**Hand-over note: visit to the university marine robotics group**

They want a small tethered underwater ROV for environmental monitoring, 3D reconstruction of walls and hulls, and control research. We would build two a year.

**What it has to do**
- Move and turn independently in all six directions, and hold any attitude. Most of its work is flying sideways along a wall.
- Stay fully steerable with any one propulsion unit dead.
- Hold station in a 0.5 m/s current from any side.
- Dive to 40 m, in fresh or salt water up to 25 °C.
- Survey for an hour on a charge. Batteries are changed on the quay, without opening the electronics.
- Carry 0.5 kg of extra sensors.
- Float up if power fails, and lie within 5 degrees of level.

**What it must fit**
- Half a pallet, 800 x 600 mm, under a 450 mm shelf. Two people carry it: 30 kg at most.
- Their stereo camera: 175 wide, 33 deep and 30 mm high, lenses 120 mm apart. It needs an undistorted view ahead, with light.
- Their graphics computer: 100 x 80 mm board, 15 W.
- Their reel: 50 m of 4 mm two-wire tether, data only. They will haul the vehicle out by it, from above or from the side, so it must carry the full weight in air. People will also grab it by whatever sticks out.

**Also**
- They want to see status lights, and any water inside, without opening it.
- A hand-worked stop on the vehicle must cut the propellers and leave the computers running.

**Money**
Parts and bought-in items should stay under 10,000 euros a vehicle. Nobody will pay for tooling.

**Our side**
We are a small prototype shop with lathes, mills, printers, a router, sheet-metal and welding benches. Outside suppliers do casting, moulding, laser work, coating, circuit boards and marine components.

# The design

Axes: x across, y along with the window toward -y, heights from the hull's axis.

## What the brief comes down to

1. **Loads.** At 27 kg the vehicle weighs about 270 N. That is the pull on the tether, and on any guard that someone grabs.
2. **Pressure.** 40 m of water is 0.39 MPa.
3. **Current.** Taking the whole 700 x 400 front as solid, drag at 0.5 m/s is ½ × 1000 × 1.2 × 0.28 × 0.25 = 42 N. Half the tether's drag adds about 15 N.

## Six directions with one motor dead

4. **Eight thrusters, not six.** Six give six directions, but one failure leaves five forces for six motions. Eight leave a full set after any single loss, with about half the force ahead.
5. **All oblique, at the corners of a box.** Four horizontal and four vertical units would also work. They give about 129 N sideways; eight oblique ones give (4 × 51 + 4 × 40) × 0.71 = 257 N, and sideways is how this vehicle works. One arm also fits all eight corners. The price is force ahead, 107 N, and a yaw lever of only 47 mm, against 139 in pitch and 232 in roll.
6. **Bought flooded thrusters, direct drive.** 24 A × 0.02 N m/A gives 0.48 N m at 3,500 rpm. There is no gearbox or shaft seal. Water-lubricated plastic sleeves carry the shaft. Their flanges take the thrust, against the rotor when driving ahead and against a shaft collar astern.
7. **Printed PETG arms.** Thrust of 51 N acts 71 mm from the foot's spigot: 3.6 N m, or about 2.7 MPa in its 23.8 mm section. An M5 bolt along the axis draws the arm onto its foot, and two cross screws set its roll. Printing makes the slanted cut without tooling.

## A flat window for two lenses

8. **Flat, not domed.** A dome is free of distortion only from its centre, and two lenses 120 mm apart can't both stand there.
9. **An 8 inch hull.** The camera's half-diagonal is 88.8 mm and the flange's bore radius is 90. A 6 inch tube is narrower than the camera.
10. **Acrylic tubes and window.** It shows lights and leaks, and stock tube needs only its ends machined. The hull's thinnest pressurised wall, 4.85 mm, bears 0.39 × 108 / 4.85 = 8.7 MPa.
11. **The window is 19.05 mm sheet.** As a freely supported disc it bears about 11 MPa. The clamped rim should bring that just under acrylic's long-term 10 MPa, which is to be tested. Soft washers over steel sleeves set the clamping, whatever the screw's torque.
12. **Each tube end** has a flange with two radial O-rings, a face seal and a nylon locking cord. No long tie rods are needed.

## Batteries outside the electronics

13. **Two side tubes, one pack each.** Packs in the hull would mean breaking its seals at every change, and would add 177 mm of pack, fuse and plug to its length. Two 15.6 Ah packs give 31 Ah, or 1.3 h at an assumed 24 A.
14. **Power.** Ideal diodes keep one pack from charging the other. They also block braking current, so a chopper and resistor absorb it. Firmware caps the total at 120 A. The stop switch opens a contactor that feeds only the motor rail.

## A frame that weighs little in water, but swells

15. **15 mm PA6 plates, routed.** The frame is about 8 kg in air and 1 kg in water. The same plates in 5 mm aluminium would weigh about 4 kg in water and need foam. Polyethylene would not swell, but it is softer for the many tapped edges. Routing needs no moulds, which the cost aim rules out.
16. **Living with the swelling.** Soaked PA6 grows up to 2.5 %: 7.4 mm over the 294.5 mm between the cradles. So the hull is fixed only at its rear, by the rear cap's ears. In front it lies in a vee of two rubber strips, drawn down by a rubber band. The strips start 7.5 mm behind the window, which the growth just uses up.
17. **Guards.** Lifting one by its outer edge puts 270 × 191 / 281 = 184 N on a foot screw, which has 10 mm of thread. Sloping rails join the guards. Each upright has a 170 x 38 hand hole.

## Hauling out by a 4 mm tether

18. The tether enters through a closed, bell-mouthed eye and takes 3.5 turns on a 22 mm drum. At a wet friction of 0.15, 270 N falls to 270 / e^3.3 = 10 N at the clip. The anchor bolts through the rear cap's ear to the rear bar. All this, like the model below, counts only the bare weight, but hauling jerks, and a falling vehicle can hit someone. I won't release it until tether, anchor and guards are proved at 1.5 × 270 = 405 N and the group shows that the tether's breaking load is several times the weight; otherwise a separate lifting line has to do the hauling. That line comes with the vehicle, for a rope sling through the hand holes of both uprights, and is proved there at the same 405 N. It is hooked on with a pole once the vehicle floats: trailed in the dive, even a 4 mm line would add 15 N to the 57 N of drag, against 62 N of thrust ahead. A rubber band holds the slack sling down, clear of the propellers. None of this lifting gear is in the model yet, and the group has yet to agree to it.

## Heat and cables

19. Speed controllers are taped under the aluminium deck, with a strip to keep them there. A thick aluminium bridge leads the heat to the rear flange, at an estimated 1 K/W.
20. All 15 cables enter the rear cap through potted penetrators, and all but the tether are clipped to the frame. This saves wet connectors, but changing a thruster means opening the hull.

## Making, two a year

- Routed: PA6 plates, window.
- Turned: tubes, flanges, battery caps, window sleeves.
- Laser-cut: deck, shelf, heat bridge, keeper, face plate, and the foam runners that hold the packs. The shelf is then bent. The rear cap is laser-cut, then milled.
- Made by a circuit-board supplier: the auxiliary board.
- Printed: arms, feet, clamps, lamp holders, tether anchor.
- Sawn: stainless trim weights.
- Bought: thrusters, lamps, electronics, packs, seals, fittings, lifting line with its sling and pole.

## Assembly

1. Join bottom plate and cradles between the uprights.
2. Clamp in the battery tubes, and fit the rear cap and cross bars.
3. Add the sides, lamps and thrusters.
4. Lead the potted cables through the frame into the rear cap. The tether anchor is already on its tether, because its closed eye can't pass the potted end. Bring in the tray from the front and connect it.
5. Slide the hull over the tray, lock it, hook on the band and fit the window.
6. Bolt on the tether anchor, put in the packs, test under vacuum and trim.

**Service.** For a pack: open the vent, undo six screws, unplug and pull the loop. For the tray: open the vent, release band, ties and rear cord, then jack the tube forward with two M5 screws.

## Check against the brief

| Target | Verdict |
|---|---|
| 800 x 600 x 450 mm | Met: 700 x 500 x 400 |
| 30 kg | Met: 27 kg, or 28 kg with the three further weights for salt water |
| Six directions, one unit dead | Met by geometry; yaw is weakest, about 17 N m before the current cap with all eight running, and about half that with one dead |
| Any attitude | To be tested; buoyancy acts only about 8 mm above the weight, so holding it on its side takes about 2 N m, or about 3 N m with the salt-water weights, whose 7 N pull 154 mm below the axis. It steadies itself little |
| 0.5 m/s current | To be tested; ahead is the tight case, about 107 × (120 − 8) / 192 = 62 N under the cap, less 8 A for computers and lamps, against 57 N. With so little to spare, the thrust at 14 A a motor must first be read from the maker's curve |
| 40 m | To be pressure-tested; the window has the least margin |
| One hour | To be tested; 1.3 h estimated, but not against the full current from ahead: 57 N takes 192 × 57 / 107 = 102 A, and with the other 8 A that leaves 31 / 110 = 0.28 h. A full hour of it needs 110 Ah, about 6 kg more of packs, which would break the 30 kg limit; I have to ask the group how long they face it |
| Battery change with the electronics shut | Met |
| 0.5 kg payload | Weight met by removing two 0.27 kg trim weights; level to be trimmed with the sensors on. All 19 M10 holes in the rear cap are taken, so the sensors need their own supply and memory |
| Floats, within 5 degrees | To be trimmed; about 6 N light and within 2 degrees estimated in fresh water. Salt water adds about 7 N, so three further weights come with the vehicle, at 2.3 N each in water. They go in the free rows at the middle of the bottom plate and 120 mm before and behind it, but aren't modelled yet |
| Lift by tether or guard | To be load-tested at 405 N, which is still 1.47 times the 275 N that it weighs with the salt-water weights; the tether's breaking load is still unknown. Thrusters and lamps stick out too: a lift by one thruster puts 270 × 65 = 17.6 N m on its foot, about 13 MPa before the cross hole. Printed PETG isn't shown to bear that; feet and lamp holders must be worked out for 405 N, and strengthened or guarded if they fall short |
| Camera, computer and tether fit | Met: camera 88.8 in a 90 mm radius, 100 x 80 board on a 160 x 169 shelf, tether in a 4 mm penetrator |
| Undistorted view | Missed toward the edges: under water a flat window narrows the view and bends it there, alike for both lenses. Before handing over I calibrate the camera in water, behind its own window, to take the bending out of the pictures; the view stays narrower |
| Light | Four 15 W lamps; to be tested |
| Lights and leaks visible | Met |
| Stop | Met |
| 25 °C water | To be tested at full power |
| 10,000 euros | Not costed, so every part has to be priced before release; stock tube and sheet, printing and bought thrusters serve it |

design.py (build123d, millimetres) builds the pieces and their assembly, and ends with product, the parts list, where each made piece names the folder of its shop programs. Its other words: bodies: what moves as one, the first standing still; joins: how the copies of a body hold; joints: a tree, each at 0 in the pose drawn; cables: drawn only; order: each copy with the way it comes from, and how far; show: about six seconds of the product at work; yearly: how many are made in a year; spec: the ratings, loads, sizes and flows of such a product; drives: what moves each axis; tools: tool points with their payload; balances: it walks, flies, swims or balances. Part 1 of 4:

FILE: design.py
"""Tethered research ROV with eight oblique thrusters.

x runs across, the window looks along -y, and w is the height above the hull's axis. A plate's outline is a list of (x, y, corner radius).
"""
from itertools import product as every
from math import acos, asin, atan2, copysign, cos, degrees, hypot, radians, sin, sqrt, tan

from build123d import *


WIDTH, LENGTH, HEIGHT = 700, 500, 400
AXIS_HEIGHT = 215  # the hull's axis above the floor
RATED_DEPTH = 40  # metres of water, for every housing
SIDES = (-1, 1)
CLEAR = {2: 2.4, 2.5: 2.9, 3: 3.4, 4: 4.5, 5: 5.5, 10: 10.2}  # clearance drills
PITCH = {2: 0.4, 2.5: 0.45, 3: 0.5, 4: 0.7, 5: 0.8, 10: 1.5}  # ISO metric coarse
DRILL_POINT = 118

# Frame plates
PLATE, EDGE_R = 15, 4
FRAME_SCREW = 5
EDGE_THREAD, EDGE_DRILLED = 17, 20  # tapped holes in the plates' edges
SQUARE_NUT, SQUARE_NUT_T = 8, 4  # DIN 557 M5
NUT_SLOT_W = 3.95  # grips its nut
NUT_SLOT_L = SQUARE_NUT + SQUARE_NUT_T + 0.4
NUT_FLOOR = -SQUARE_NUT / 2  # from the plate's middle: the nut stops in line with its screw
DOWEL_D, DOWEL_L, DOWEL_TIGHT, DOWEL_FREE = 4, 16, 3.9, 4.1  # ISO 2338, half its length pressed into a plate's edge
SWELL = 0.025  # of soaked polyamide
WASHER = (10, 5.3, 1)  # ISO 7089 M5: outside, bore, thickness
UPRIGHT_IN = 144
UPRIGHT_OUT = UPRIGHT_IN + PLATE
SIDE_IN = 286
SIDE_OUT = SIDE_IN + PLATE
NOSE, WAIST_Y = LENGTH / 2, 201
UPRIGHT_TOP = [(44, 166, 12), (66, 143, 20), (128, 143, 20), (144, 155, 10)]
UPPER_FORK = [(232, 155, 20), (NOSE, 138, 16), (NOSE, 98, 16), (WAIST_Y, 52, 25)]
REAR_SHOULDER = [(168, 155, 8), (WAIST_Y, 104, 20)]
LOWER_FORK = [(WAIST_Y, -52, 25), (NOSE, -98, 16), (NOSE, -128, 16), (207, -150, 10), (207, -182, 6)]
SKID = [(150, -182, 20), (100, -AXIS_HEIGHT, 20)]
HANDLE_L, HANDLE_LOW, HANDLE_TOP, HANDLE_R = 170, 58, 96, 12
PORT_FROM, PORT_TO, PORT_TOP, PORT_R = 24, 124, 0, 16
PORT_LOW = -146

GUARD_Y = 155
GUARD_TOP = HEIGHT - AXIS_HEIGHT
GUARD_BAND, GUARD_SLOPE = 24, 40
ARCH_FROM, ARCH_TO, ARCH_DEPTH = 198, 270, 21
GUARD_FOOT_LOW, GUARD_FOOT_TOP = 128, 153
GUARD_FOOT_W = (GUARD_FOOT_LOW + GUARD_FOOT_TOP) / 2
WAIST_X, WAIST_HALF = 331, 30
WAIST_SCREW_W, WAIST_NUT_X, WAIST_HOLE = 17, 313, 22
SHOULDER_W = GUARD_TOP - (WIDTH / 2 - ARCH_TO) * tan(radians(GUARD_SLOPE))
LOOP_SHIFT = GUARD_BAND * tan(radians(45 - GUARD_SLOPE / 2))
LOOP_X, LOOP_W = WIDTH / 2 - GUARD_BAND, SHOULDER_W - LOOP_SHIFT
LOOP_TOP = GUARD_TOP - ARCH_DEPTH
GUARD_OUTER = [(UPRIGHT_OUT, GUARD_FOOT_TOP, 0), (171, GUARD_FOOT_TOP, 6), (ARCH_FROM, GUARD_TOP, 18), (ARCH_TO, GUARD_TOP, 22),
               (WIDTH / 2, SHOULDER_W, 14), (WIDTH / 2, 28, 14)]
GUARD_INNER = [(SIDE_OUT, WAIST_HALF, 0), (LOOP_X, WAIST_HALF, 6), (LOOP_X, LOOP_W, 10),
               (LOOP_X - (LOOP_TOP - LOOP_W) / tan(radians(GUARD_SLOPE)), LOOP_TOP, 14),
               (205, LOOP_TOP, 12), (175, GUARD_FOOT_LOW, 8), (UPRIGHT_OUT, GUARD_FOOT_LOW, 0)]

RAIL_DOWN = 52  # from the arch's corner, along the slope
RAIL_X = ARCH_TO + RAIL_DOWN * cos(radians(GUARD_SLOPE)) - GUARD_BAND / 2 * sin(radians(GUARD_SLOPE))
RAIL_W = GUARD_TOP - RAIL_DOWN * sin(radians(GUARD_SLOPE)) - GUARD_BAND / 2 * cos(radians(GUARD_SLOPE))
RAIL_HALF, RAIL_SCREW = GUARD_Y - PLATE / 2, 10
RAIL_QUARTER = [(RAIL_HALF, 17, 0), (122, 17, 60), (36, 30, 160)]
RAIL_HOLES = [(19, 16), (52, 13), (81, 10), (105, 7), (125, 5)]  # place, diameter
SIDE_QUARTER = [(GUARD_Y + 11, WAIST_HALF, 8), (70, WAIST_HALF, 40), (30, 38, 40)]

FRONT_CRADLE_Y, CRADLE_TOP, SEAT_R = -146, 8, 110
CRADLE_HALF = [(UPRIGHT_IN, CRADLE_TOP, 0), (UPRIGHT_IN, -40, 0), (77, -107, 60), (28, -131, 60)]
CRADLE_SCREW_W, CRADLE_NUT_X, CRADLE_HOLE = (-3, -22), 134.5, 17
CRADLE_DOWEL_W = sum(CRADLE_SCREW_W) / 2
KNOCK_OUT_D = 2.5  # through the floor of each nut's pocket
FACE_T, FACE_TOP, FACE_R, FACE_BOLT_R = 3.04, -8, 110.5, 118
FACE_ANGLES, FACE_WING = (24, 34, 64), [(120, -17), (118, -30), (135, -34)]
BAR_LOW, BAR_TOP, BAR_SCREW_W, BAR_DRILLED = 105, 127, 116, 18.5
TIE_X, TIE_SCREW, TIE_L, TIE_SINK, TIE_HEAD_D, TIE_THREAD, TIE_DRILLED = 118, 5, 120, 9, 9.5, 14.5, 17
BAR_SLOT_L = 11.5  # the bars follow their steel ties, while the wet uprights grow
LINER_T, LINER_W, CRADLE_LINER_ARC, BAR_LINER_ARC = 2.4, 10, 30, 32
VEE_ANGLE = 50  # from the seat's bottom: each cradle's two liners make a vee, which centres the tube however the seat swells
LINER_SHIFT = (LINER_W - PLATE) / 2  # toward the hull's middle: the liners stay clear of the window as the wet frame lengthens
BAND_W, BAND_T, BAND_GAP = 19, 3, 0.1  # a doubled rubber band, stretched by 30 %, draws the tube into the front vee with 190 N
BAND_PIN_X, BAND_PIN_W, BAND_PIN_D, BAND_PIN_L = 118, -50, 10, 20  # on the back of the front cradle
BAND_WASHER = (20, 5.3, 1.2)  # outside, bore, thickness

BOTTOM_W, BOTTOM_SCREW_Y = -168, 178
BOTTOM_DOWEL_Y = 158
BOTTOM_QUARTER = [(54, 146, 30), (UPRIGHT_IN, 146, 0), (UPRIGHT_IN, 207, 0), (94, 207, 6), (88, 224, 6), (42, 214, 20), (14, 229, 20)]
TRIM_L, TRIM_W, TRIM_T, TRIM_SCREW_X = 108, 25.4, 12.7, 35
TRIM_ROWS = range(-120, 121, 30)
TRIM_AT = (-90, -60, -30, 30)  # with its cables it then floats level, about 6 N light. For 0.5 kg of payload two come off

# Main housing, to the 8 inch enclosure series
HULL_OD, HULL_BORE, HULL_L, HULL_MOUTH = 215.9, 203.2, 300, 206.2
HULL_FLANGE = dict(od=215.7, lip=6, piston=205.95, length=42, bore=180, groove_d=200.6, groove_w=4.7, grooves=(18, 31), lock=11.5, land=208,
                   face_d=199.1, face_w=3.5, face_depth=2, circle=209.1, screws=12, first=15)
HULL_RING, HULL_FACE_RING = (200.6, 3.53), (196.5, 2.62)  # AS568-265 and -170; the first is drawn and listed as stretched
TRAY_CIRCLE, TRAY_HOLES, TRAY_THREAD, TRAY_DRILLED = 186, 8, 7.5, 9.5
HULL_END = HULL_L / 2 + HULL_FLANGE["lip"]
TRAY_END = HULL_END - HULL_FLANGE["length"]
REAR_CRADLE_Y = HULL_END - PLATE / 2  # the rear cap's ears bear on the rear cradle and the rear bar
CRADLE_YS = (FRONT_CRADLE_Y, REAR_CRADLE_Y)
REAR_CAP_T = 9
WINDOW_D, WINDOW_T = 218, 19.05  # at the rated depth it bears under 10 MPa, and its O-ring keeps 20 % of squeeze
WINDOW_SEAT, WINDOW_SEAT_W = 12, 10.5  # spot faces, which leave this thickness under each screw whatever the sheet's
CUSHION_D, CUSHION_T, CUSHION_SQUEEZE = 9, 3, 0.7  # soft washers, which press with 260 N each and let the rim lift at depth
LIMITER_D, LIMITER_BORE, LIMITER_HEAD, LIMITER_HOLE = 4.8, 3.2, 1, 5.3  # steel sleeves through the window
LIMITER_L = WINDOW_SEAT + CUSHION_T - CUSHION_SQUEEZE  # each screw tightens on its sleeve, with its tip 1.3 short of the tube
PORT_RINGS = [(70, 12, 15), (35, 6, 0), (0, 1, 0)]  # bulkhead holes: radius, count, first angle
SIDE_EAR = [(90, 12, 0), (115, 12, 6), (132, -22, 10), (132, -47, 8), (85, -47, 0)]
HULL_SCREW_X, HULL_SCREW_W, EAR_CORNER = 120, -36, 4
JACK_SCREW, JACK_X, JACK_NOTCH = 5, 106.25, 6  # two screws run through the rear cap push the tube off its seals
CHAMFER, LEAD_IN, LEAD_ANGLE = 0.5, 2, 20
TUBE_EDGE, TUBE_STEP_ANGLE = 0.3, 30
CORD_D, LOCK_W, LOCK_DEPTH = 2.6, 3.15, 1.45  # a locking cord lies half in each flange and half in its tube
NOTCH_W, NOTCH_R, NOTCH_ANGLE = 20, 4, -45  # where the cord is fed in, up and outward
CORD_TAIL_AT, CORD_TAIL_R, CORD_TAIL_ANGLE, CORD_TAB_D, CORD_TAB_L = 7, 12, 70, 4.5, 6

# Battery housings, to the 4 inch enclosure series
POD_X, POD_Y = (UPRIGHT_OUT + SIDE_IN) / 2, 10
POD_OD, POD_BORE, POD_L, POD_MOUTH = 114.3, 101.6, 280, 104.2
POD_FLANGE = dict(od=114.3, lip=7.9, piston=103.95, length=27, bore=90, groove_d=100, groove_w=3.6, grooves=(18, 22.8), lock=12.2,
                  land=105.7, face_d=98.5, face_w=3.5, face_depth=2, circle=108, screws=6, first=0)
POD_RING, POD_FACE_RING = (100, 2.62), (94.9, 2.62)  # both AS568-154; the first is drawn and listed as stretched
POD_END = POD_L / 2 + POD_FLANGE["lip"]
POD_CAP_T = 10
POD_PORTS = [(20, 12), (-20, 12), (0, 34)]  # plus, minus and vent
DIODE, DIODE_W, DIODE_EAR, DIODE_STUD_X, DIODE_STUD = (28, 18, 12), -26, 18, 8, 17  # on the inside of the rear cap
DIODE_THREAD, DIODE_DRILLED = 5, 6.5
CLAMP_W, CLAMP_R, CLAMP_WALL, CLAMP_GAP, CLAMP_LINER = 32, 58.2, 5, 1, 1.25
CLAMP_BACK, CLAMP_PAD, CLAMP_EAR, CLAMP_EAR_T, CLAMP_BOLT_W = POD_X - UPRIGHT_OUT, 34, 76, 8, 70
CLAMP_SCREW_Y, CLAMP_SCREW_W, CLAMP_INSERT = 10, 27, 8
BATTERY_D, BATTERY_L, BATTERY_Y = 75, 141, -5
FOAM_T, FOAM_H, FOAM_RUNNERS = 20, 14.5, 4  # sponge runners in the tube, which hold the pack with about 70 N
FOAM_RAMP, FOAM_TIP, FOAM_STOP_L, FOAM_STOP_H = 32, 7, 18, 22
FOAM_CATCH_H, FOAM_CATCH_L, FOAM_CATCH_BACK = 18, 7, 1.5
STRAP_W, STRAP_T, STRAP_L, STRAP_LOW, STRAP_TOP = 20, 1, 58, 11, 30  # the pack's pull loop
FUSE_L, FUSE_W, FUSE_H = 14, 56, 20
PLUG_L, PLUG_W, PLUG_H, PLUG_NOSE, PLUG_POLE = 22, 32, 16, 10, 9
PLUS_WAY = -1  # along x, in both pods and on all controllers: the plug's square end, the diode's anode, the plus terminal
LANE_W = -40.2  # where the leads pass the pack

# Bulkhead fittings, M10 x 1.5
BULKHEAD_AF, BULKHEAD_HEX, BULKHEAD_THREAD, BULKHEAD_BARREL_D, BULKHEAD_BARREL = 16, 8, 20, 13, 9
BULKHEAD_RING, BULKHEAD_GROOVE_W, BULKHEAD_GROOVE = (11, 1.5), 2, 1.15

# Thruster arms
ARM_Y, ARM_W, ARM_D = 180, 79, 40
ARM_CUT, THRUST_RISE = 45, 40  # the thrust line's angle to the arm, and to the horizontal
ARM_ROLL = degrees(acos(sin(radians(THRUST_RISE)) / sin(radians(ARM_CUT))))
FOOT_D, FOOT_L, SPIGOT_D, SPIGOT_L, SOCKET_D, SOCKET_L = 32, 14, 23.8, 12.5, 24, 13
FOOT_SQUARE, FOOT_SCREW, FOOT_PILOT, FOOT_PILOT_L = 14, 4.2, 3.4, 12
FOOT_KEY = (8.5, 5)  # one screw stands off the square, so that a foot fits one way only
ARM_BOLT, FOOT_SINK_D, FOOT_SINK = 5, 10.6, 7  # a bolt along the axis draws the arm onto the foot's shoulder
ARM_FLOOR, ARM_NUT_POCKET = 6, 8.2
ARM_L, ARM_SCREW_AT, ARM_FLAT, ARM_WALL, ARM_POCKET, ARM_NOTCH = 30, 6.5, 19, 5, 6.2, 27

# Thruster, along its own z from the middle of the duct, its pad toward +x
PAD_R, PAD_SIZE, PAD_SQUARE, PAD_THREAD = 50, 28, 19, 6.5
DUCT_HALF, DUCT_R, THROAT_R, OUTLET_R = 24, 48.5, 39, 43
HUB_R, NOSE_TIP, TAIL_TIP = 20, -57, 56
BASE_FROM, BASE_TO, WEB_FROM, WEB_TO, TUBE_D, TUBE_TO = -30, -16, -24, -21, 10, 1.8
SHOE_FROM, SHOE_TO, SHOE_W, SHOE_R, SHOE_SCREW_Z = -23, -13, 8, 44, -18
SHAFT_D, SLEEVE_D, SLEEVE_L, SLEEVE_FLANGE_D, SLEEVE_FLANGE = 5, 7, 5, 9, 1
STATOR_D, STATOR_FROM, STATOR_TO, STATOR_TEETH = 26, -12, -1, 9
ROTOR_D, ROTOR_BORE, ROTOR_FROM, ROTOR_TO, ROTOR_END, MAGNETS, MAGNET_BORE = 33, 30, -15, 6, 3, 12, 26.8
PROP_D, PROP_Z, PROP_END, BLADES = 76, -2, 8, 3
BLADE = [(17, 22, 2.6, 45), (28, 30, 2, 30), (39, 28, 1.4, 22)]  # radius, chord, thickness, pitch angle
NOSE_SCREW_R, NOSE_SCREW_Z, NOSE_SCREW_D, NOSE_SCREW_L = 16, -39, 2.2, 18
LEAD_X, LEAD_Z = 12, -34  # where the cable meets the windings

# Lamps
LAMP_X, LAMP_W, LAMP_FACE = 124, 113, -248
LAMP_HEAD_D, LAMP_HEAD_L, LAMP_D, LAMP_L, LENS_D, LENS_T, GLAND_D, GLAND_L = 36, 22, 28, 60, 30, 3, 14, 9
BEZEL_L, BEZEL_SEAM, BEZEL_NOTCHES, BEZEL_NOTCH, REFLECTOR_D = 7, 0.5, 12, 2, 22
LENS_RING_D, LENS_SCREW_X, LENS_SCREW_D = 26, 7.5, 3
HOLDER_Y, HOLDER_L, HOLDER_D, HOLDER_FOOT, HOLDER_SCREW = -207, 32, 36, 16, 5
HOLDER_EAR, HOLDER_EAR_W, HOLDER_EAR_L, HOLDER_SLIT, HOLDER_BOLT, HOLDER_INSERT = 26, 10, 10, 1.5, 22, 5

# Tether thimble, bolted through the rear cap's top ear to the rear bar
GRIP_W, GRIP_L, GRIP_LOW, GRIP_TOP, GRIP_CORNER, GRIP_EDGE = 60, 42, 106, 142, 4, 3
GRIP_SCREW_X, GRIP_SCREW_W = 14, 116
GRIP_WALL, GRIP_NUT_AF, GRIP_NUT_L, GRIP_BOLT_L = 8, 7.3, 5.5, 40
DRUM_D, DRUM_H, DRUM_AT, DRUM_BOLT, DRUM_PILOT, DRUM_PILOT_L = 22, 20, 21, 5, 12, 1.5
WELL_D = 34  # the drum stands in a well, too narrow for one turn to ride over another
COIL_TURNS, COIL_PITCH, COIL_START = 3.5, 4.1, 3  # of the tether, rising from the well's floor
FAIRLEAD_W, FAIRLEAD_D, FAIRLEAD_R = 34, 5, 10  # a closed, bell-mouthed eye for the loaded leg
DRUM_FLANGE_D, DRUM_FLANGE_T = 40, 3  # shuts the well
GRIP_CAP_D, GRIP_CAP_T, GRIP_CAP_EDGE, GRIP_CAP_SINK_D, GRIP_CAP_SINK = 20, 7, 1.5, 10.5, 3
TAIL_CLIP, TAIL_PILOT_L = 3.2, 13  # a clip one size down pinches the slack end

# Cable clips
CLIP_T, CLIP_W, CLIP_TOP, CLIP_BEND, CLIP_HOLE, CLIP_SCREW = 1.2, 10, 2.6, 1, 4.4, 4
CLIP_REACH, LAMP_CLIP_REACH = 11, 10  # from the screw to the cable
FRONT_LANES = {1: 18, -1: -56}  # heights of the front motors' cables along the uprights, by level
REAR_LANE, LAMP_LANE, LINK_Y = -114, 44, -130
CLIP_Y, LAMP_CLIP_Y, LINK_CLIP_W, BAR_CLIP_X, BAR_LANE = (0, 178), (-60, 178), 30, 85, 130
BATTERY_LANES, EDGE_CLIP_THREAD, EDGE_CLIP_DRILLED = (-24, 4), 11, 13  # plus and minus leads, on the uprights' rear edges

# Electronics tray
DECK_T, DECK_TOP, DECK_HALF, DECK_FRONT, DECK_NOTCH_X, DECK_NOTCH_Y = 4.76, -15, 97, -82, 50, 90
TONGUE_HALF, TONGUE_FRONT = 35, -146  # carries the stereo camera into the flange, close behind the window
DECK_LOW = DECK_TOP - DECK_T
DECK_SLOT_Y, DECK_SLOT_L, DECK_SLOT_W = 37, 48, 8
DECK_WAY_X, DECK_WAY_FROM, DECK_WAY_TO = 86, -50, -30  # notches for the leads from below
SADDLE_R, SADDLE_IN, SADDLE_SCREW_X, SADDLE_THREAD, SADDLE_DRILLED = 100.8, 84, 90.5, 8.5, 10.5
BRIDGE_T, LEDGE_X, LEDGE_T, LEDGE_R, LEDGE_SCREW_X = 9.53, 58, 8, 5, 66  # leads the deck's heat into the rear flange
SADDLE_Y, BRIDGE_Y = -68, TRAY_END - BRIDGE_T / 2
POST_M = 3  # both threads, major diameter
POST_PITCH = 0.5  # thread pitch
POST_L = 40  # length of the hexagon, the height that it gives
POST_STUD = 6  # stud length
POST_AF = 5.5  # width across flats
POST_DEPTH = 6  # female thread depth
POST_X, POST_Y = 72, (-72, 84)
SHELF_T, SHELF_HALF, SHELF_FRONT, SHELF_REAR = 3.04, 80, -79, 90
SHELF_LOW = DECK_TOP + POST_L
SHELF_TOP = SHELF_LOW + SHELF_T
TAB_W, TAB_Y, TAB_H, TAB_R, TAB_CORNER = 40, -112, 68, 3.2, 3
SHELF_WINDOW, SHELF_WINDOW_R = (72, 46), 6
COMPASS, COMPASS_W, COMPASS_EAR = (16, 16, 6), 58, 12  # at the top of the camera's tab, far from the motor current
EYE_W, EYE_SQUARE, EYE_BOSS = 26, 28, 4
SPACER_L, BOARD_T = 6, 1.6
STEREO, STEREO_Y, STEREO_BASE, STEREO_SCREW_X = (175, 33, 30), -133.5, 120, 20
COMPUTER, COMPUTER_AT, COMPUTER_HOLES = (56, 85), (-58, -18), [(x * 24.5, y) for x in SIDES for y in (-39, 19)]
GPIO_AT, GPIO_ROWS, GPIO_PITCH = (-24.5, -10), 20, 2.54  # the companion computer's header, with pins 1 and 2 at the front
PILOT, PILOT_AT, PILOT_PAD = (50, 82, 16), (0, -18), 3
MODEM, MODEM_AT, MODEM_HOLES = (46, 64), (56, -18), [(x * 19, y * 28) for x, y in every(SIDES, SIDES)]
VISION, VISION_AT, VISION_HOLES = (100, 80), (0, 42), [(x * 43, y * 29) for x, y in every(SIDES, SIDES)]
AUX, AUX_AT, AUX_CORNER, AUX_HOLES = (110, 70), (0, -39), 3, [(x * 50, y * 30) for x, y in every(SIDES, SIDES)]
AUX_TERMINAL_X, AUX_TERMINAL_Y, AUX_TERMINAL_H, AUX_HEADER_Y, AUX_HEADER_H = 49, (-17, 0, 17), 4, -29, 8
AUX_TERMINAL_PITCH = 5.08
AUX_HEADER_X = {"power": -40, "leak": -30, "shunt": 16, "autopilot": 32}
PLUG_ROOM = 40  # kept free in front of the USB and Ethernet sockets
CONVERTER, CONVERTER_X, CONVERTER_Y, CONVERTER_EAR = (42, 30, 18), (2, 63), 62, 26
ESC, ESC_Y, ESC_X = (17, 34, 7), 63, (10, 30, 50, 70)
KEEPER_W, KEEPER_Y, KEEPER_SCREW_X = 9, 72, 86  # a strip under the controllers
BUS, BUS_Y, BUS_EAR, BUS_STUD_X, BUS_STUD = (160, 14, 12), (16, -12), 86, 40, 28
BLADE_FUSE, BLADE_FUSE_X = (4, 11, 8), (3, 23, 57, 77)
CONTACTOR, CONTACTOR_Y, CONTACTOR_EAR, CONTACTOR_STUD_X, CONTACTOR_STUD = (42, 30, 34), -44, 26, 11, 12
FEED, FEED_X, FEED_EAR, FEED_STUD_X = (28, 20, 34), -54, 19, 7  # the auxiliary rail's fuse, beside the contactor
CHOPPER, CHOPPER_Y, CHOPPER_EAR, CHOPPER_STUD_X, CHOPPER_STUD = (50, 28, 16), -75, 30, 11, 22  # switches the brake resistor in
RESISTOR, RESISTOR_Y, RESISTOR_L = (49, 14.2, 14.8), -104, 72.5  # to the HS50 outline
RESISTOR_HOLES, RESISTOR_FOOT, RESISTOR_TAG_D = (39.7, 21.4), (9.3, 14, 2.6), 3
EAR_T = 4
GROMMET_HOLE = 12  # hole in the panel
GROMMET_T = 3  # panel thickness
GROMMET_BORE = 8  # bore, for the cable
GROMMET_OD = 16  # flange diameter
GROMMET_F = 2  # flange thickness, each side
GROMMET_H = 7  # height over all
GROMMET_SKIN = 0  # skin that closes the bore at the outer face, 0 if open
PROBE, PROBE_X, PROBE_W = (14, 10, 5), 0, -92

# Cable diameters
MOTOR_CABLE, BATTERY_CABLE, MAIN_LEAD, THIN_CABLE, ESC_LEAD, PAIR, SIGNAL = 6, 6.5, 9, 4, 2.8, 3, 1.6
BRAKE_LEAD = 4

UP, DOWN = (Align.CENTER, Align.CENTER, Align.MIN), (Align.CENTER, Align.CENTER, Align.MAX)


def polar(radius, angle):
    return radius * cos(radians(angle)), radius * sin(radians(angle))


def across_x(half):
    """An outline from its half at +x, listed from the top down."""
    return half + [(-x, y, r) for x, y, r in reversed(half)]


def across_y(half):
    return half + [(x, -y, r) for x, y, r in reversed(half)]


def outline(corners):
    """A face from corners (x, y, radius)."""
    turn = sum(a[0] * b[1] - a[1] * b[0] for a, b in zip(corners, corners[1:] + corners[:1]))
    with BuildSketch() as face:
        Polygon(*[c[:2] for c in (corners if turn > 0 else corners[::-1])], align=None)
        for x, y, radius in corners:
            if radius:
                fillet(face.vertices().sort_by_distance((x, y, 0))[0], radius)
    return face.sketch


def section(points):
    """Half a section (r, z), to revolve about z."""
    with BuildSketch(Plane.XZ) as face:
        Polygon(*points, align=None)
    return face.sketch


def free_edges(edges, butts=()):
    """A plate's top and bottom edges, less those of the faces at these x, which bear on other plates."""
    flat = [e for e in edges if abs((e @ 0).Z - (e @ 1).Z) < 1e-6]
    return [e for e in flat if not any(abs((e @ 0).X - x) + abs((e @ 1).X - x) < 1e-6 for x in butts)]


def drilled(d, depth, thread=0, thread_depth=0):
    """The room of a blind hole from z = 0 down, with the drill's point and, if any, its thread."""
    point = d / 2 / tan(radians(DRILL_POINT / 2))
    mouth = [(thread / 2, -thread_depth), (thread / 2, 0)] if thread else [(d / 2, 0)]
    step = [(d / 2, -thread_depth)] if thread else []
    with BuildPart() as room:
        revolve(section([(0, 0), (0, -depth - point), (d / 2, -depth), *step, *mouth]), Axis.Z)
    return room.part


def tapped(size, depth, drilled_to):
    return drilled(size - PITCH[size], drilled_to, size, depth)


def dowel_seat():
    return drilled(DOWEL_TIGHT, DOWEL_L / 2)


def nut_pockets(places, side):
    """The room of square nuts that go in from one face of a plate."""
    with BuildPart() as room:
        with BuildSketch(Plane.XY.offset(side * NUT_FLOOR)):
            with Locations(places):
                SlotOverall(NUT_SLOT_L, NUT_SLOT_W, rotation=90)
        extrude(amount=side * PLATE)
    return room.part


def facing(origin, normal):
    return Location(Plane(origin, z_dir=normal))


def threads(size, places, depth, male=False):
    """The entries of threads that run from each place along its -z."""
    return [{"male": male, "d": size, "pitch": PITCH[size], "from": list(p.position), "to": list((p * Pos(0, 0, -depth)).position)}
            for p in places]


# ---------------------------------------------------------------- frame

UPRIGHT_REAR, UPRIGHT_FRONT = (UPRIGHT_TOP + middle + LOWER_FORK + SKID for middle in (REAR_SHOULDER, UPPER_FORK))
UPRIGHT_OUTLINE = UPRIGHT_REAR + [(-y, w, r) for y, w, r in reversed(UPRIGHT_FRONT)]
PORT_SIZE = (PORT_TO - PORT_FROM, PORT_TOP - PORT_LOW)
FOOT_SCREWS = [(a * FOOT_SQUARE / 2, b * FOOT_SQUARE / 2) for a, b in every(SIDES, SIDES) if min(a, b) < 0] + [FOOT_KEY]
CLAMP_SCREWS = [(a * CLAMP_SCREW_Y, b * CLAMP_SCREW_W) for a, b in every(SIDES, SIDES)]
CRADLE_SCREWS, BAR_SLOTS = list(every(CRADLE_YS, CRADLE_SCREW_W)), [(y, BAR_SCREW_W) for y in CRADLE_YS]
UPRIGHT_HOLES = {
    FRAME_SCREW: [(s * y, w) for s in SIDES for y, w in [(GUARD_Y, GUARD_FOOT_W), (GUARD_Y, -GUARD_FOOT_W), (BOTTOM_SCREW_Y, BOTTOM_W)]]
    + CRADLE_SCREWS,
    4: CLAMP_SCREWS + [(a * (ARM_Y + y), b * (ARM_W + w)) for a, b in every(SIDES, SIDES) for y, w in FOOT_SCREWS],
    3: [(HOLDER_Y + a * HOLDER_SCREW, b * LAMP_W) for a, b in every(SIDES, SIDES)]}
UPRIGHT_DOWELS = [(y, CRADLE_DOWEL_W) for y in CRADLE_YS] + [(s * BOTTOM_DOWEL_Y, BOTTOM_W) for s in SIDES]
UPRIGHT_EDGE_TAPS = [facing((WAIST_Y, w + CLIP_REACH, 0), (1, 0, 0)) for w in BATTERY_LANES]
MOTOR_CLIP_TAPS = [(y, w - CLIP_REACH) for y, lanes in zip(CLIP_Y, (FRONT_LANES.values(), (FRONT_LANES[1], REAR_LANE))) for w in lanes]
LAMP_CLIP_TAPS = [(y, LAMP_LANE - LAMP_CLIP_REACH) for y in LAMP_CLIP_Y]
LOW_CLIP_TAP, LINK_CLIP_TAP = (CLIP_Y[1], FRONT_LANES[-1] + CLIP_REACH), (LINK_Y + LAMP_CLIP_REACH, LINK_CLIP_W)
UPRIGHT_TAPS = [*MOTOR_CLIP_TAPS, LOW_CLIP_TAP, *LAMP_CLIP_TAPS, LINK_CLIP_TAP]


def make_upright():
    with BuildPart() as upright:
        with BuildSketch():
            add(outline(UPRIGHT_OUTLINE))
            with Locations((0, (HANDLE_LOW + HANDLE_TOP) / 2)):
                RectangleRounded(HANDLE_L, HANDLE_TOP - HANDLE_LOW, HANDLE_R, mode=Mode.SUBTRACT)
            with Locations([(s * (PORT_FROM + PORT_TO) / 2, (PORT_TOP + PORT_LOW) / 2) for s in SIDES]):
                RectangleRounded(*PORT_SIZE, PORT_R, mode=Mode.SUBTRACT)
        extrude(amount=PLATE / 2, both=True)
        fillet(free_edges(upright.edges()), EDGE_R)
        for size, places in UPRIGHT_HOLES.items():
            with Locations(places):
                Hole(CLEAR[size] / 2, PLATE)
        with Locations(UPRIGHT_TAPS):
            Hole(CLIP_SCREW / 2, PLATE)
        with BuildSketch():
            with Locations(BAR_SLOTS):
                SlotOverall(BAR_SLOT_L, CLEAR[FRAME_SCREW], rotation=90)
        extrude(amount=PLATE, both=True, mode=Mode.SUBTRACT)
        with Locations(UPRIGHT_DOWELS):
            Hole(DOWEL_FREE / 2, PLATE)
        with Locations(UPRIGHT_EDGE_TAPS):
            add(tapped(CLIP_SCREW, EDGE_CLIP_THREAD, EDGE_CLIP_DRILLED), mode=Mode.SUBTRACT)
    return upright.part


GUARD_OUTLINE = [(WAIST_X, 0, 8)] + across_y(GUARD_OUTER[::-1] + GUARD_INNER[::-1])
GUARD_BUTTS = (UPRIGHT_OUT, SIDE_OUT)
RAIL_SCREWS = [(RAIL_X + a * RAIL_SCREW * cos(radians(GUARD_SLOPE)), b * (RAIL_W - a * RAIL_SCREW * sin(radians(GUARD_SLOPE))))
               for a, b in every(SIDES, SIDES)]
GUARD_FOOT_HOLES = [facing((UPRIGHT_OUT, s * GUARD_FOOT_W, 0), (-1, 0, 0)) for s in SIDES]
GUARD_WAIST_HOLES = [facing((SIDE_OUT, s * WAIST_SCREW_W, 0), (-1, 0, 0)) for s in SIDES]
GUARD_DOWEL, GUARD_NUTS = facing((SIDE_OUT, 0, 0), (-1, 0, 0)), [(WAIST_NUT_X, s * WAIST_SCREW_W) for s in SIDES]
GUARD_THREAD, GUARD_DRILLED = 12, 14.5


def make_guard():
    with BuildPart() as guard:
        extrude(outline(GUARD_OUTLINE), amount=PLATE / 2, both=True)
        fillet(free_edges(guard.edges(), GUARD_BUTTS), EDGE_R)
        add(nut_pockets(GUARD_NUTS, 1), mode=Mode.SUBTRACT)
        with Locations(GUARD_DOWEL):
            add(dowel_seat(), mode=Mode.SUBTRACT)
        with Locations(RAIL_SCREWS):
            Hole(CLEAR[FRAME_SCREW] / 2, PLATE)
        with Locations(GUARD_FOOT_HOLES):
            add(tapped(FRAME_SCREW, GUARD_THREAD, GUARD_DRILLED), mode=Mode.SUBTRACT)
        with Locations(GUARD_WAIST_HOLES):
            add(drilled(CLEAR[FRAME_SCREW], WAIST_HOLE), mode=Mode.SUBTRACT)
    return guard.part


RAIL_OUTLINE = across_y(RAIL_QUARTER + [(-x, y, r) for x, y, r in reversed(RAIL_QUARTER)])
RAIL_END_HOLES = [facing((a * RAIL_HALF, b * RAIL_SCREW, 0), (a, 0, 0)) for a, b in every(SIDES, SIDES)]


def make_side_rail():
    with BuildPart() as rail:
        extrude(outline(RAIL_OUTLINE), amount=PLATE / 2, both=True)
        fillet(free_edges(rail.edges(), (-RAIL_HALF, RAIL_HALF)), EDGE_R)
        for x, d in RAIL_HOLES:
            with Locations([(s * x, 0) for s in SIDES]):
                Hole(d / 2, PLATE)
        with Locations(RAIL_END_HOLES):
            add(tapped(FRAME_SCREW, EDGE_THREAD, EDGE_DRILLED), mode=Mode.SUBTRACT)
    return rail.part


SIDE_OUTLINE = across_y(SIDE_QUARTER + [(-x, y, r) for x, y, r in reversed(SIDE_QUARTER)])
SIDE_HOLES = {FRAME_SCREW: [(a * GUARD_Y, b * WAIST_SCREW_W) for a, b in every(SIDES, SIDES)], 4: CLAMP_SCREWS}
SIDE_DOWELS = [(s * GUARD_Y, 0) for s in SIDES]


def make_side_plate():
    with BuildPart() as plate:
        extrude(outline(SIDE_OUTLINE), amount=PLATE / 2, both=True)
        fillet(free_edges(plate.edges()), EDGE_R)
        for size, places in SIDE_HOLES.items():
            with Locations(places):
                Hole(CLEAR[size] / 2, PLATE)
        with Locations(SIDE_DOWELS):
            Hole(DOWEL_FREE / 2, PLATE)
    return plate.part


CRADLE_OUTLINE = across_x(CRADLE_HALF)
SPAN_BUTTS = (-UPRIGHT_IN, UPRIGHT_IN)
FACE_SCREWS = [(0, -FACE_BOLT_R)] + [(s * x, w) for s in SIDES for x, w in FACE_WING + [polar(FACE_BOLT_R, a - 90) for a in FACE_ANGLES]]
CRADLE_END_HOLES = [facing((s * UPRIGHT_IN, w, 0), (s, 0, 0)) for s in SIDES for w in CRADLE_SCREW_W]
CRADLE_TIE_HOLES = [facing((s * TIE_X, CRADLE_TOP, 0), (0, 1, 0)) for s in SIDES]
CRADLE_DOWELS = [facing((s * UPRIGHT_IN, CRADLE_DOWEL_W, 0), (s, 0, 0)) for s in SIDES]
CRADLE_NUT_PLACES = [(s * CRADLE_NUT_X, w) for s in SIDES for w in CRADLE_SCREW_W]
HULL_SCREWS = [(s * HULL_SCREW_X, HULL_SCREW_W) for s in SIDES]
BAND_PINS = [(s * BAND_PIN_X, BAND_PIN_W) for s in SIDES]
CRADLE_TAPS, REAR_CRADLE_TAPS = {3: FACE_SCREWS, FRAME_SCREW: BAND_PINS}, {FRAME_SCREW: HULL_SCREWS}


def hull_cradle(taps):
    with BuildPart() as cradle:
        extrude(outline(CRADLE_OUTLINE), amount=PLATE / 2, both=True)
        fillet(free_edges(cradle.edges(), SPAN_BUTTS), EDGE_R)
        with BuildSketch():
            Circle(SEAT_R)
            Rectangle(2 * SEAT_R, SEAT_R, align=(Align.CENTER, Align.MIN))
        extrude(amount=PLATE, both=True, mode=Mode.SUBTRACT)
        add(nut_pockets(CRADLE_NUT_PLACES, -1), mode=Mode.SUBTRACT)
        with Locations(CRADLE_NUT_PLACES):
            Hole(KNOCK_OUT_D / 2, PLATE)
        for size, places in taps.items():
            with Locations(places):
                Hole(size / 2, PLATE)
        with Locations(CRADLE_DOWELS):
            add(dowel_seat(), mode=Mode.SUBTRACT)
        with Locations(CRADLE_END_HOLES):
            add(drilled(CLEAR[FRAME_SCREW], CRADLE_HOLE), mode=Mode.SUBTRACT)
        with Locations(CRADLE_TIE_HOLES):
            add(tapped(TIE_SCREW, TIE_THREAD, TIE_DRILLED), mode=Mode.SUBTRACT)
    return cradle.part


def make_cradle():
    return hull_cradle(CRADLE_TAPS)


def make_rear_cradle():
    return hull_cradle(REAR_CRADLE_TAPS)


FACE_OUTLINE = across_x([(UPRIGHT_IN - 1, FACE_TOP, 2), (UPRIGHT_IN - 1, CRADLE_HALF[1][1] - 1, 6), *CRADLE_HALF[2:]])


def swell_slot(at, fixed, width):
    """A slot that lets a screw in polyamide move away from a fixed point as the plate swells."""
    dx, dy = (SWELL * (a - b) for a, b in zip(at, fixed))
    with BuildSketch() as slot:
        with Locations((at[0] + dx / 2, at[1] + dy / 2)):
            SlotCenterToCenter(hypot(dx, dy), width, rotation=degrees(atan2(dy, dx)))
    return slot.sketch


def make_face_plate():
    fixed, *sliding = FACE_SCREWS
    with BuildPart() as plate:
        with BuildSketch():
            add(outline(FACE_OUTLINE))
            Circle(FACE_R, mode=Mode.SUBTRACT)
            with Locations(fixed):
                Circle(CLEAR[3] / 2, mode=Mode.SUBTRACT)
            for at in sliding:
                add(swell_slot(at, fixed, CLEAR[3]), mode=Mode.SUBTRACT)
        extrude(amount=FACE_T)
    return plate.part


BAR_OUTLINE = across_x([(UPRIGHT_IN, BAR_TOP, 0), (UPRIGHT_IN, BAR_LOW, 0)])
BAR_END_HOLES = [facing((s * UPRIGHT_IN, BAR_SCREW_W, 0), (s, 0, 0)) for s in SIDES]
GRIP_SCREWS = [(s * GRIP_SCREW_X, GRIP_SCREW_W) for s in SIDES]
BAR_TAPS = [(s * BAR_CLIP_X, BAR_LANE - CLIP_REACH) for s in SIDES]


def cross_bar(holes):
    """A stop over the tube, whose ties are set dry and never taken up. The band holds the hull's front, the cap's ears its rear."""
    with BuildPart() as bar:
        extrude(outline(BAR_OUTLINE), amount=PLATE / 2, both=True)
        fillet(free_edges(bar.edges(), SPAN_BUTTS), EDGE_R)
        Cylinder(SEAT_R, 2 * PLATE, mode=Mode.SUBTRACT)
        with Locations(BAR_END_HOLES):
            add(tapped(FRAME_SCREW, EDGE_THREAD, BAR_DRILLED), mode=Mode.SUBTRACT)
        with Locations([facing((s * TIE_X, BAR_TOP, 0), (0, 1, 0)) for s in SIDES]):
            CounterBoreHole(CLEAR[TIE_SCREW] / 2, TIE_HEAD_D / 2, TIE_SINK, BAR_TOP - BAR_LOW)
        with Locations(BAR_TAPS):
            Hole(CLIP_SCREW / 2, PLATE)
        if holes:
            with Locations(holes):
                Hole(CLEAR[4] / 2, PLATE)
    return bar.part


def make_front_bar():
    return cross_bar([])


def make_rear_bar():
    return cross_bar(GRIP_SCREWS)


BOTTOM_OUTLINE = across_y(BOTTOM_QUARTER + [(-x, y, r) for x, y, r in reversed(BOTTOM_QUARTER)])
BOTTOM_END_HOLES = [facing((a * UPRIGHT_IN, b * BOTTOM_SCREW_Y, 0), (a, 0, 0)) for a, b in every(SIDES, SIDES)]
BOTTOM_DOWELS = [facing((a * UPRIGHT_IN, b * BOTTOM_DOWEL_Y, 0), (a, 0, 0)) for a, b in every(SIDES, SIDES)]
TRIM_TAPS = [(s * TRIM_SCREW_X, y) for y in TRIM_ROWS for s in SIDES]


def make_bottom_plate():
    with BuildPart() as plate:
        extrude(outline(BOTTOM_OUTLINE), amount=PLATE / 2, both=True)
        fillet(free_edges(plate.edges(), SPAN_BUTTS), EDGE_R)
        with Locations(TRIM_TAPS):
            Hole(FRAME_SCREW / 2, PLATE)
        with Locations(BOTTOM_DOWELS):
            add(dowel_seat(), mode=Mode.SUBTRACT)
        with Locations(BOTTOM_END_HOLES):
            add(tapped(FRAME_SCREW, EDGE_THREAD, EDGE_DRILLED), mode=Mode.SUBTRACT)
    return plate.part


def make_trim_weight():
    with BuildPart() as weight:
        Box(TRIM_L, TRIM_W, TRIM_T, align=UP)
        with Locations([(s * TRIM_SCREW_X, 0) for s in SIDES]):
            Hole(CLEAR[FRAME_SCREW] / 2)
    return weight.part


def liner(radius, thick, width, arc):
    """Rubber tape laid in a seat, about +x."""
    with BuildPart() as tape:
        with BuildSketch(Plane.XZ.rotated((0, 0, -arc / 2))):
            with Locations((radius - thick / 2, 0)):
                Rectangle(thick, width)
        revolve(axis=Axis.Z, revolution_arc=arc)
    return tape.part


def make_cradle_liner():
    return liner(SEAT_R, LINER_T, LINER_W, CRADLE_LINER_ARC)


def make_bar_liner():
    return liner(SEAT_R, LINER_T, LINER_W, BAR_LINER_ARC)


def make_clamp_liner():
    return liner(CLAMP_R, CLAMP_LINER, CLAMP_W - 2, 172)


def band_face(inner, outer, pin_r):
    """What lies between two radii over the hull, and runs on, taut, to a round end at each pin."""
    pin, reach, aim = Vector(BAND_PIN_X, BAND_PIN_W), hypot(BAND_PIN_X, BAND_PIN_W), degrees(atan2(BAND_PIN_W, BAND_PIN_X))
    with BuildSketch() as face:
        with BuildLine():
            feet = []
            for radius, offset in ((inner, -pin_r), (outer, pin_r)):
                leaves = aim + degrees(acos((radius - offset) / reach))
                feet.append(pin + polar(offset, leaves))
                CenterArc((0, 0), radius, leaves, 180 - 2 * leaves)
                leg = Line(polar(radius, leaves), feet[-1])
                mirror(leg, about=Plane.YZ)
            mirror(ThreePointArc(feet[0], pin - (0, pin_r), feet[1]), about=Plane.YZ)
        make_face()
    return face.sketch


def make_hull_band():
    """An endless band, hooked over both pins."""
    tube_r, pin_r = HULL_OD / 2, BAND_PIN_D / 2
    with BuildPart() as band:
        with BuildSketch():
            add(band_face(tube_r, tube_r + 2 * BAND_T + BAND_GAP, pin_r + BAND_T))
            add(band_face(tube_r + BAND_T, tube_r + BAND_T + BAND_GAP, pin_r), mode=Mode.SUBTRACT)
        extrude(amount=BAND_W / 2, both=True)
    return band.part


def make_battery_clamp():
    with BuildPart() as clamp:
        with BuildSketch() as half:
            Circle(CLAMP_R + CLAMP_WALL)
            Rectangle(2 * CLAMP_BACK, 2 * CLAMP_PAD)
            Rectangle(2 * CLAMP_EAR_T, 2 * CLAMP_EAR)
            Circle(CLAMP_R, mode=Mode.SUBTRACT)
            split(bisect_by=Plane.YZ.offset(CLAMP_GAP / 2))
            fillet([v for v in half.vertices() if abs(v.Y) > CLAMP_EAR - 1 and v.X > CLAMP_GAP or v.X > CLAMP_BACK - 0.01], 2)
        extrude(amount=CLAMP_W / 2, both=True)
        with Locations([facing((CLAMP_EAR_T, s * CLAMP_BOLT_W, 0), (1, 0, 0)) for s in SIDES]):
            Hole(CLEAR[4] / 2)
        with Locations([facing((CLAMP_BACK, w, y), (1, 0, 0)) for y, w in CLAMP_SCREWS]):
            Cylinder(5 / 2, CLAMP_INSERT + 1, align=DOWN, mode=Mode.SUBTRACT)  # for an M4 heat-set insert
    return clamp.part


COIL_R, WELL_W = (DRUM_D + THIN_CABLE) / 2, GRIP_TOP - DRUM_H
FAIRLEAD_FROM, FAIRLEAD_MOUTH = COIL_R - FAIRLEAD_W / 2, GRIP_L + FAIRLEAD_R
GRIP_OUTLINE = [(GRIP_W / 2, 0, 0), (GRIP_W / 2, FAIRLEAD_MOUTH, GRIP_CORNER), (FAIRLEAD_FROM, FAIRLEAD_MOUTH, GRIP_CORNER),
                (FAIRLEAD_FROM, GRIP_L, GRIP_CORNER), (-GRIP_W / 2, GRIP_L, GRIP_CORNER), (-GRIP_W / 2, 0, 0)]
TAIL_Z = COIL_START + COIL_TURNS * COIL_PITCH
TAIL_SEAT = Location(Plane((-COIL_R, GRIP_L, GRIP_SCREW_W - WELL_W), x_dir=(-1, 0, 0), z_dir=(0, 1, 0)))

TAIL_SCREW = TAIL_SEAT * Pos(LAMP_CLIP_REACH, 0)


def bell_mouth():
    """The room of the fairlead, from its mouth at z = 0 down to the drum."""
    throat, rim, end = FAIRLEAD_D / 2, FAIRLEAD_D / 2 + FAIRLEAD_R, DRUM_AT - FAIRLEAD_MOUTH
    with BuildPart() as room:
        with BuildSketch(Plane.XZ):
            with BuildLine():
                Polyline((rim, 0), (rim, 1), (0, 1), (0, end), (throat, end), (throat, -FAIRLEAD_R))
                CenterArc((rim, -FAIRLEAD_R), FAIRLEAD_R, 90, 90)
            make_face()
        revolve(axis=Axis.Z)
    return room.part


def make_tether_thimble():
    """Bears on the rear cap's ear at y = 0; the well's floor is z = 0. The tether comes in through the fairlead, so that no pull can
    unwind it, climbs the drum, and leaves slack by a notch under the drum's flange."""
    bolts, nut_floor = [(x, 0, w - WELL_W) for x, w in GRIP_SCREWS], GRIP_NUT_AF / sqrt(3)
    sill = TAIL_Z - THIN_CABLE / 2
    with BuildPart() as thimble:
        with BuildSketch(Plane.XY.offset(DRUM_H)):
            add(outline(GRIP_OUTLINE))
        extrude(amount=GRIP_LOW - GRIP_TOP)
        fillet([edge for edge in thimble.edges().group_by(Axis.Z)[-1] if edge.center().Y > 0], GRIP_EDGE)
        with Locations((0, DRUM_AT)):
            Cylinder(WELL_D / 2, DRUM_H, align=UP, mode=Mode.SUBTRACT)
        with Locations(facing((COIL_R, FAIRLEAD_MOUTH, COIL_START), (0, 1, 0))):
            add(bell_mouth(), mode=Mode.SUBTRACT)
        with BuildSketch(Plane.YZ.offset(-COIL_R)):
            add(outline([(DRUM_AT, sill, 0), (GRIP_L, sill, FAIRLEAD_R), (GRIP_L, 0, 0), (GRIP_L + 1, 0, 0), (GRIP_L + 1, DRUM_H, 0),
                         (DRUM_AT, DRUM_H, 0)]))
        extrude(amount=FAIRLEAD_D / 2, both=True, mode=Mode.SUBTRACT)
        with Locations((0, DRUM_AT)):
            Cylinder(DRUM_D / 2, DRUM_H, align=UP)
            Cylinder(DRUM_PILOT / 2, DRUM_H + DRUM_PILOT_L, align=UP)
            chamfer(thimble.edges().sort_by(Axis.Z)[-1], CHAMFER)
            Hole(CLEAR[DRUM_BOLT] / 2)
        with Locations([facing(at, (0, -1, 0)) for at in bolts]):
            add(drilled(CLEAR[4], GRIP_BOLT_L - PLATE - REAR_CAP_T + 1), mode=Mode.SUBTRACT)
        with Locations([(x + copysign(GRIP_W / 2 - nut_floor, x), GRIP_WALL, z) for x, _, z in bolts]):  # the nuts slide in from the sides
            Box(GRIP_W, GRIP_NUT_L, GRIP_NUT_AF, align=(Align.CENTER, Align.MIN, Align.CENTER), mode=Mode.SUBTRACT)
        with Locations(TAIL_SCREW):
            add(drilled(FOOT_PILOT, TAIL_PILOT_L), mode=Mode.SUBTRACT)
    return thimble.part


def make_drum_flange():
    with BuildPart() as flange:
        Cylinder(DRUM_FLANGE_D / 2, DRUM_FLANGE_T, align=UP)
        chamfer(flange.edges().filter_by(GeomType.CIRCLE), CHAMFER)
        Cylinder(DRUM_PILOT / 2 + 0.15, DRUM_PILOT_L + 0.25, align=UP, mode=Mode.SUBTRACT)
        Hole(CLEAR[DRUM_BOLT] / 2)
    return flange.part


def make_tether_cap():
    """Takes the bolt's head and spreads its load over the drum's flange."""
    with BuildPart() as cap:
        Cylinder(GRIP_CAP_D / 2, GRIP_CAP_T, align=UP)
        fillet(cap.edges().sort_by(Axis.Z)[-1], GRIP_CAP_EDGE)
        with Locations((0, 0, GRIP_CAP_T)):
            CounterBoreHole(CLEAR[DRUM_BOLT] / 2, GRIP_CAP_SINK_D / 2, GRIP_CAP_SINK)
    return cap.part


def cable_clip(d, reach):
    """A P-clip that lies on z = 0, with its cable along y above the origin and its eye toward +x."""
    loop, bend, end = (d + CLIP_T) / 2, CLIP_BEND + CLIP_T / 2, reach + CLIP_W / 2
    centre, upper = loop + CLIP_T / 2, CLIP_TOP - CLIP_T / 2
    fall = degrees(asin((centre - upper - bend) / (loop + bend)))
    knee = polar(loop + bend, fall)[0]
    with BuildPart() as clip:
        with BuildLine(Plane.XZ) as path:
            Line((end, CLIP_T / 2), (0, CLIP_T / 2))
            CenterArc((0, centre), loop, -90, -270 - fall)
            CenterArc((knee, upper + bend), bend, 180 - fall, 90 + fall)
            Line((knee, upper), (end, upper))
        with BuildSketch(Plane((end, 0, CLIP_T / 2), x_dir=(0, 1, 0), z_dir=(-1, 0, 0))):
            Rectangle(CLIP_W, CLIP_T)
        sweep(path=path.line)
        with Locations((reach, 0)):
            Hole(CLIP_HOLE / 2)
        fillet(clip.edges().filter_by(Axis.Z).group_by(Axis.X)[-1], 0.4 * CLIP_W)
    return clip.part


# ---------------------------------------------------------------- housings

LEAD_DROP = LEAD_IN * tan(radians(LEAD_ANGLE))


def lock_z(length, flange):
    """Where the locking cord lies, from the middle of the tube."""
    return length / 2 + flange["lip"] - flange["lock"]


def lock_r(flange):
    return (flange["piston"] + flange["land"]) / 4


def tube_half(od, bore, length, mouth, flange):
    """One end of a tube's wall, from the middle of the bore outward. The land that holds the cord's groove and notch is wider than the
    O-rings, which first touch the tube on the ramp behind the groove."""
    end, land = length / 2, flange["land"] / 2
    seat, groove = end - (flange["length"] - flange["lip"]) - 1, lock_z(length, flange) - LOCK_W / 2
    step, ramp = (mouth - bore) / 2 / tan(radians(TUBE_STEP_ANGLE)), (land - mouth / 2) / tan(radians(LEAD_ANGLE))
    return [(bore / 2, seat - step), (mouth / 2, seat), (mouth / 2, groove - ramp), (land, groove), (land, end - TUBE_EDGE),
            (land + TUBE_EDGE, end), (od / 2, end)]


def tube(od, bore, length, mouth, flange, notches):
    half, lock = tube_half(od, bore, length, mouth, flange), lock_z(length, flange)
    with BuildPart() as wall:
        revolve(section(half + [(r, -z) for r, z in reversed(half)]), Axis.Z)
        with Locations([(0, 0, s * lock) for s in SIDES]):
            Cylinder(lock_r(flange) + LOCK_DEPTH, LOCK_W, mode=Mode.SUBTRACT)
        for angle in notches:
            with BuildSketch(Plane.YZ.rotated((0, 0, angle))):
                with Locations([(0, s * (lock - LOCK_W / 2 + NOTCH_W / 2)) for s in SIDES]):
                    RectangleRounded(NOTCH_W, NOTCH_W, NOTCH_R)
            extrude(amount=od, mode=Mode.SUBTRACT)
    return wall.part


def locking_cord(flange):
    """All but a full turn in the groove, and a tail with a tab that stands out of the notch at +x."""
    radius = lock_r(flange)
    tail, tip = (degrees(along / radius) for along in (CORD_TAIL_AT, NOTCH_W / 2))
    with BuildPart() as cord:
        with BuildLine() as path:
            ring = CenterArc((0, 0), radius, tip, 360 - tip - tail)
            out = JernArc(ring @ 1, ring % 1, CORD_TAIL_R, -CORD_TAIL_ANGLE)
        with BuildSketch(Plane(ring @ 0, z_dir=ring % 0)):
            Circle(CORD_D / 2)
        sweep(path=path.line)
        with Locations(facing(out @ 1, out % 1)):
            Cylinder(CORD_TAB_D / 2, CORD_TAB_L, align=UP)
    return cord.part


HULL_TUBE = (HULL_OD, HULL_BORE, HULL_L, HULL_MOUTH, HULL_FLANGE)
POD_TUBE = (POD_OD, POD_BORE, POD_L, POD_MOUTH, POD_FLANGE)
HULL_NOTCHES, POD_NOTCHES = [NOTCH_ANGLE], [NOTCH_ANGLE, NOTCH_ANGLE + 180]  # a pod's flange is levered out at two opposite notches


def make_main_tube():
    return tube(*HULL_TUBE, HULL_NOTCHES)


def make_battery_tube():
    return tube(*POD_TUBE, POD_NOTCHES)


def cap_screws(flange):
    return [polar(flange["circle"] / 2, flange["first"] + 360 * k / flange["screws"]) for k in range(flange["screws"])]


def sealing_flange(f, inner_holes=(), jacks=()):
    """A piston with a locking groove and two radial seals, under a lip with a face seal. The lip's face is at z = 0."""
    bore, piston, od, end = f["bore"] / 2, f["piston"] / 2, f["od"] / 2, -f["length"]
    with BuildPart() as flange:
        revolve(section([(bore + CHAMFER, 0), (bore, -CHAMFER), (bore, end + CHAMFER), (bore + CHAMFER, end), (piston - LEAD_DROP, end),
                         (piston, end + LEAD_IN), (piston, -f["lip"]), (od, -f["lip"]), (od, -CHAMFER), (od - CHAMFER, 0)]), Axis.Z)
        with BuildSketch(Plane.XZ):
            with Locations([(f["groove_d"] / 2, -z) for z in f["grooves"]]):
                Rectangle(f["groove_w"], f["groove_w"], align=(Align.MIN, Align.CENTER))
            with Locations((lock_r(f) - LOCK_DEPTH, -f["lock"])):
                Rectangle(LOCK_W, LOCK_W, align=(Align.MIN, Align.CENTER))
            with Locations((f["face_d"] / 2, 0)):
                Rectangle(f["face_w"], 2 * f["face_depth"])
        revolve(axis=Axis.Z, mode=Mode.SUBTRACT)
        with Locations(cap_screws(f)):
            Hole(3 / 2)
        if inner_holes:
            with Locations(inner_holes):
                add(tapped(3, TRAY_THREAD, TRAY_DRILLED), mode=Mode.SUBTRACT)
        if jacks:
            with BuildSketch():
                with Locations([(x + copysign(JACK_NOTCH / 2, x), y) for x, y in jacks]):
                    SlotCenterToCenter(JACK_NOTCH, JACK_NOTCH)
            extrude(amount=-f["lip"], mode=Mode.SUBTRACT)
    return flange.part


TRAY_SCREWS = [polar(TRAY_CIRCLE / 2, 360 * (k + 0.5) / TRAY_HOLES) for k in range(TRAY_HOLES)]
TRAY_TAPS = [facing((x, y, -HULL_FLANGE["length"]), (0, 0, -1)) for x, y in TRAY_SCREWS]
JACKS = [(s * JACK_X, 0) for s in SIDES]


def make_main_flange():
    return sealing_flange(HULL_FLANGE, TRAY_TAPS, JACKS)


def make_battery_flange():
    return sealing_flange(POD_FLANGE)


def pod_cap(ports=(), taps=()):
    with BuildPart() as cap:
        Cylinder(POD_FLANGE["od"] / 2, POD_CAP_T, align=UP)
        chamfer(cap.edges().filter_by(GeomType.CIRCLE), CHAMFER)
        with Locations(cap_screws(POD_FLANGE)):
            Hole(CLEAR[3] / 2)
        if ports:
            with Locations(ports):
                Hole(CLEAR[10] / 2)
            with Locations([facing((x, y, 0), (0, 0, -1)) for x, y in taps]):
                add(tapped(3, DIODE_THREAD, DIODE_DRILLED), mode=Mode.SUBTRACT)
    return cap.part


HULL_PORTS = [polar(radius, first + 360 * k / count) for radius, count, first in PORT_RINGS for k in range(count)]
DIODE_SCREWS = [(s * DIODE_EAR, DIODE_W) for s in SIDES]


def make_window():
    f = HULL_FLANGE
    with BuildPart() as window:
        Cylinder(WINDOW_D / 2, WINDOW_T, align=UP)
        with Locations(cap_screws(f)):
            Hole(LIMITER_HOLE / 2)
        with BuildSketch(Plane.XY.offset(WINDOW_SEAT)):
            with PolarLocations((f["circle"] + WINDOW_SEAT_W) / 2, f["screws"], f["first"]):
                SlotCenterToCenter(WINDOW_SEAT_W, WINDOW_SEAT_W)
        extrude(amount=WINDOW_T, mode=Mode.SUBTRACT)
    return window.part


def make_window_sleeve():
    """Stands on the flange at z = 0. Its head squeezes the cushion by a set amount, however hard the screw is tightened."""
    with BuildPart() as sleeve:
        Cylinder(LIMITER_D / 2, LIMITER_L, align=UP)
        chamfer(sleeve.edges().sort_by(Axis.Z)[0], TUBE_EDGE)
        with Locations((0, 0, LIMITER_L)):
            Cylinder(CUSHION_D / 2, LIMITER_HEAD, align=UP)
        Hole(LIMITER_BORE / 2)
    return sleeve.part


def rear_cap_face():
    """A disc with an ear at each side for the cradle, and one on top for the rear bar and the tether's thimble."""
    radius = HULL_FLANGE["od"] / 2
    with BuildSketch() as face:
        Circle(radius)
        add(outline(across_x(SIDE_EAR)))
        add(outline(across_x([(GRIP_W / 2, GRIP_TOP, EAR_CORNER), (GRIP_W / 2, 0, 0)])))
        fillet([v for v in face.vertices() if abs(hypot(v.X, v.Y) - radius) < 1e-3], EAR_CORNER)
    return face.sketch


def make_rear_cap():
    with BuildPart() as cap:
        extrude(rear_cap_face(), amount=REAR_CAP_T)
        chamfer(free_edges(cap.edges()), CHAMFER)
        with BuildSketch():
            for at in HULL_SCREWS:
                add(swell_slot(at, (0, HULL_SCREW_W), CLEAR[FRAME_SCREW]))
        extrude(amount=REAR_CAP_T, mode=Mode.SUBTRACT)
        for d, places in ((CLEAR[3], cap_screws(HULL_FLANGE)), (CLEAR[10], HULL_PORTS), (CLEAR[4], GRIP_SCREWS), (JACK_SCREW, JACKS)):
            with Locations(places):
                Hole(d / 2)
    return cap.part


def make_battery_front_cap():
    return pod_cap()


def make_battery_rear_cap():
    return pod_cap(POD_PORTS, DIODE_SCREWS)
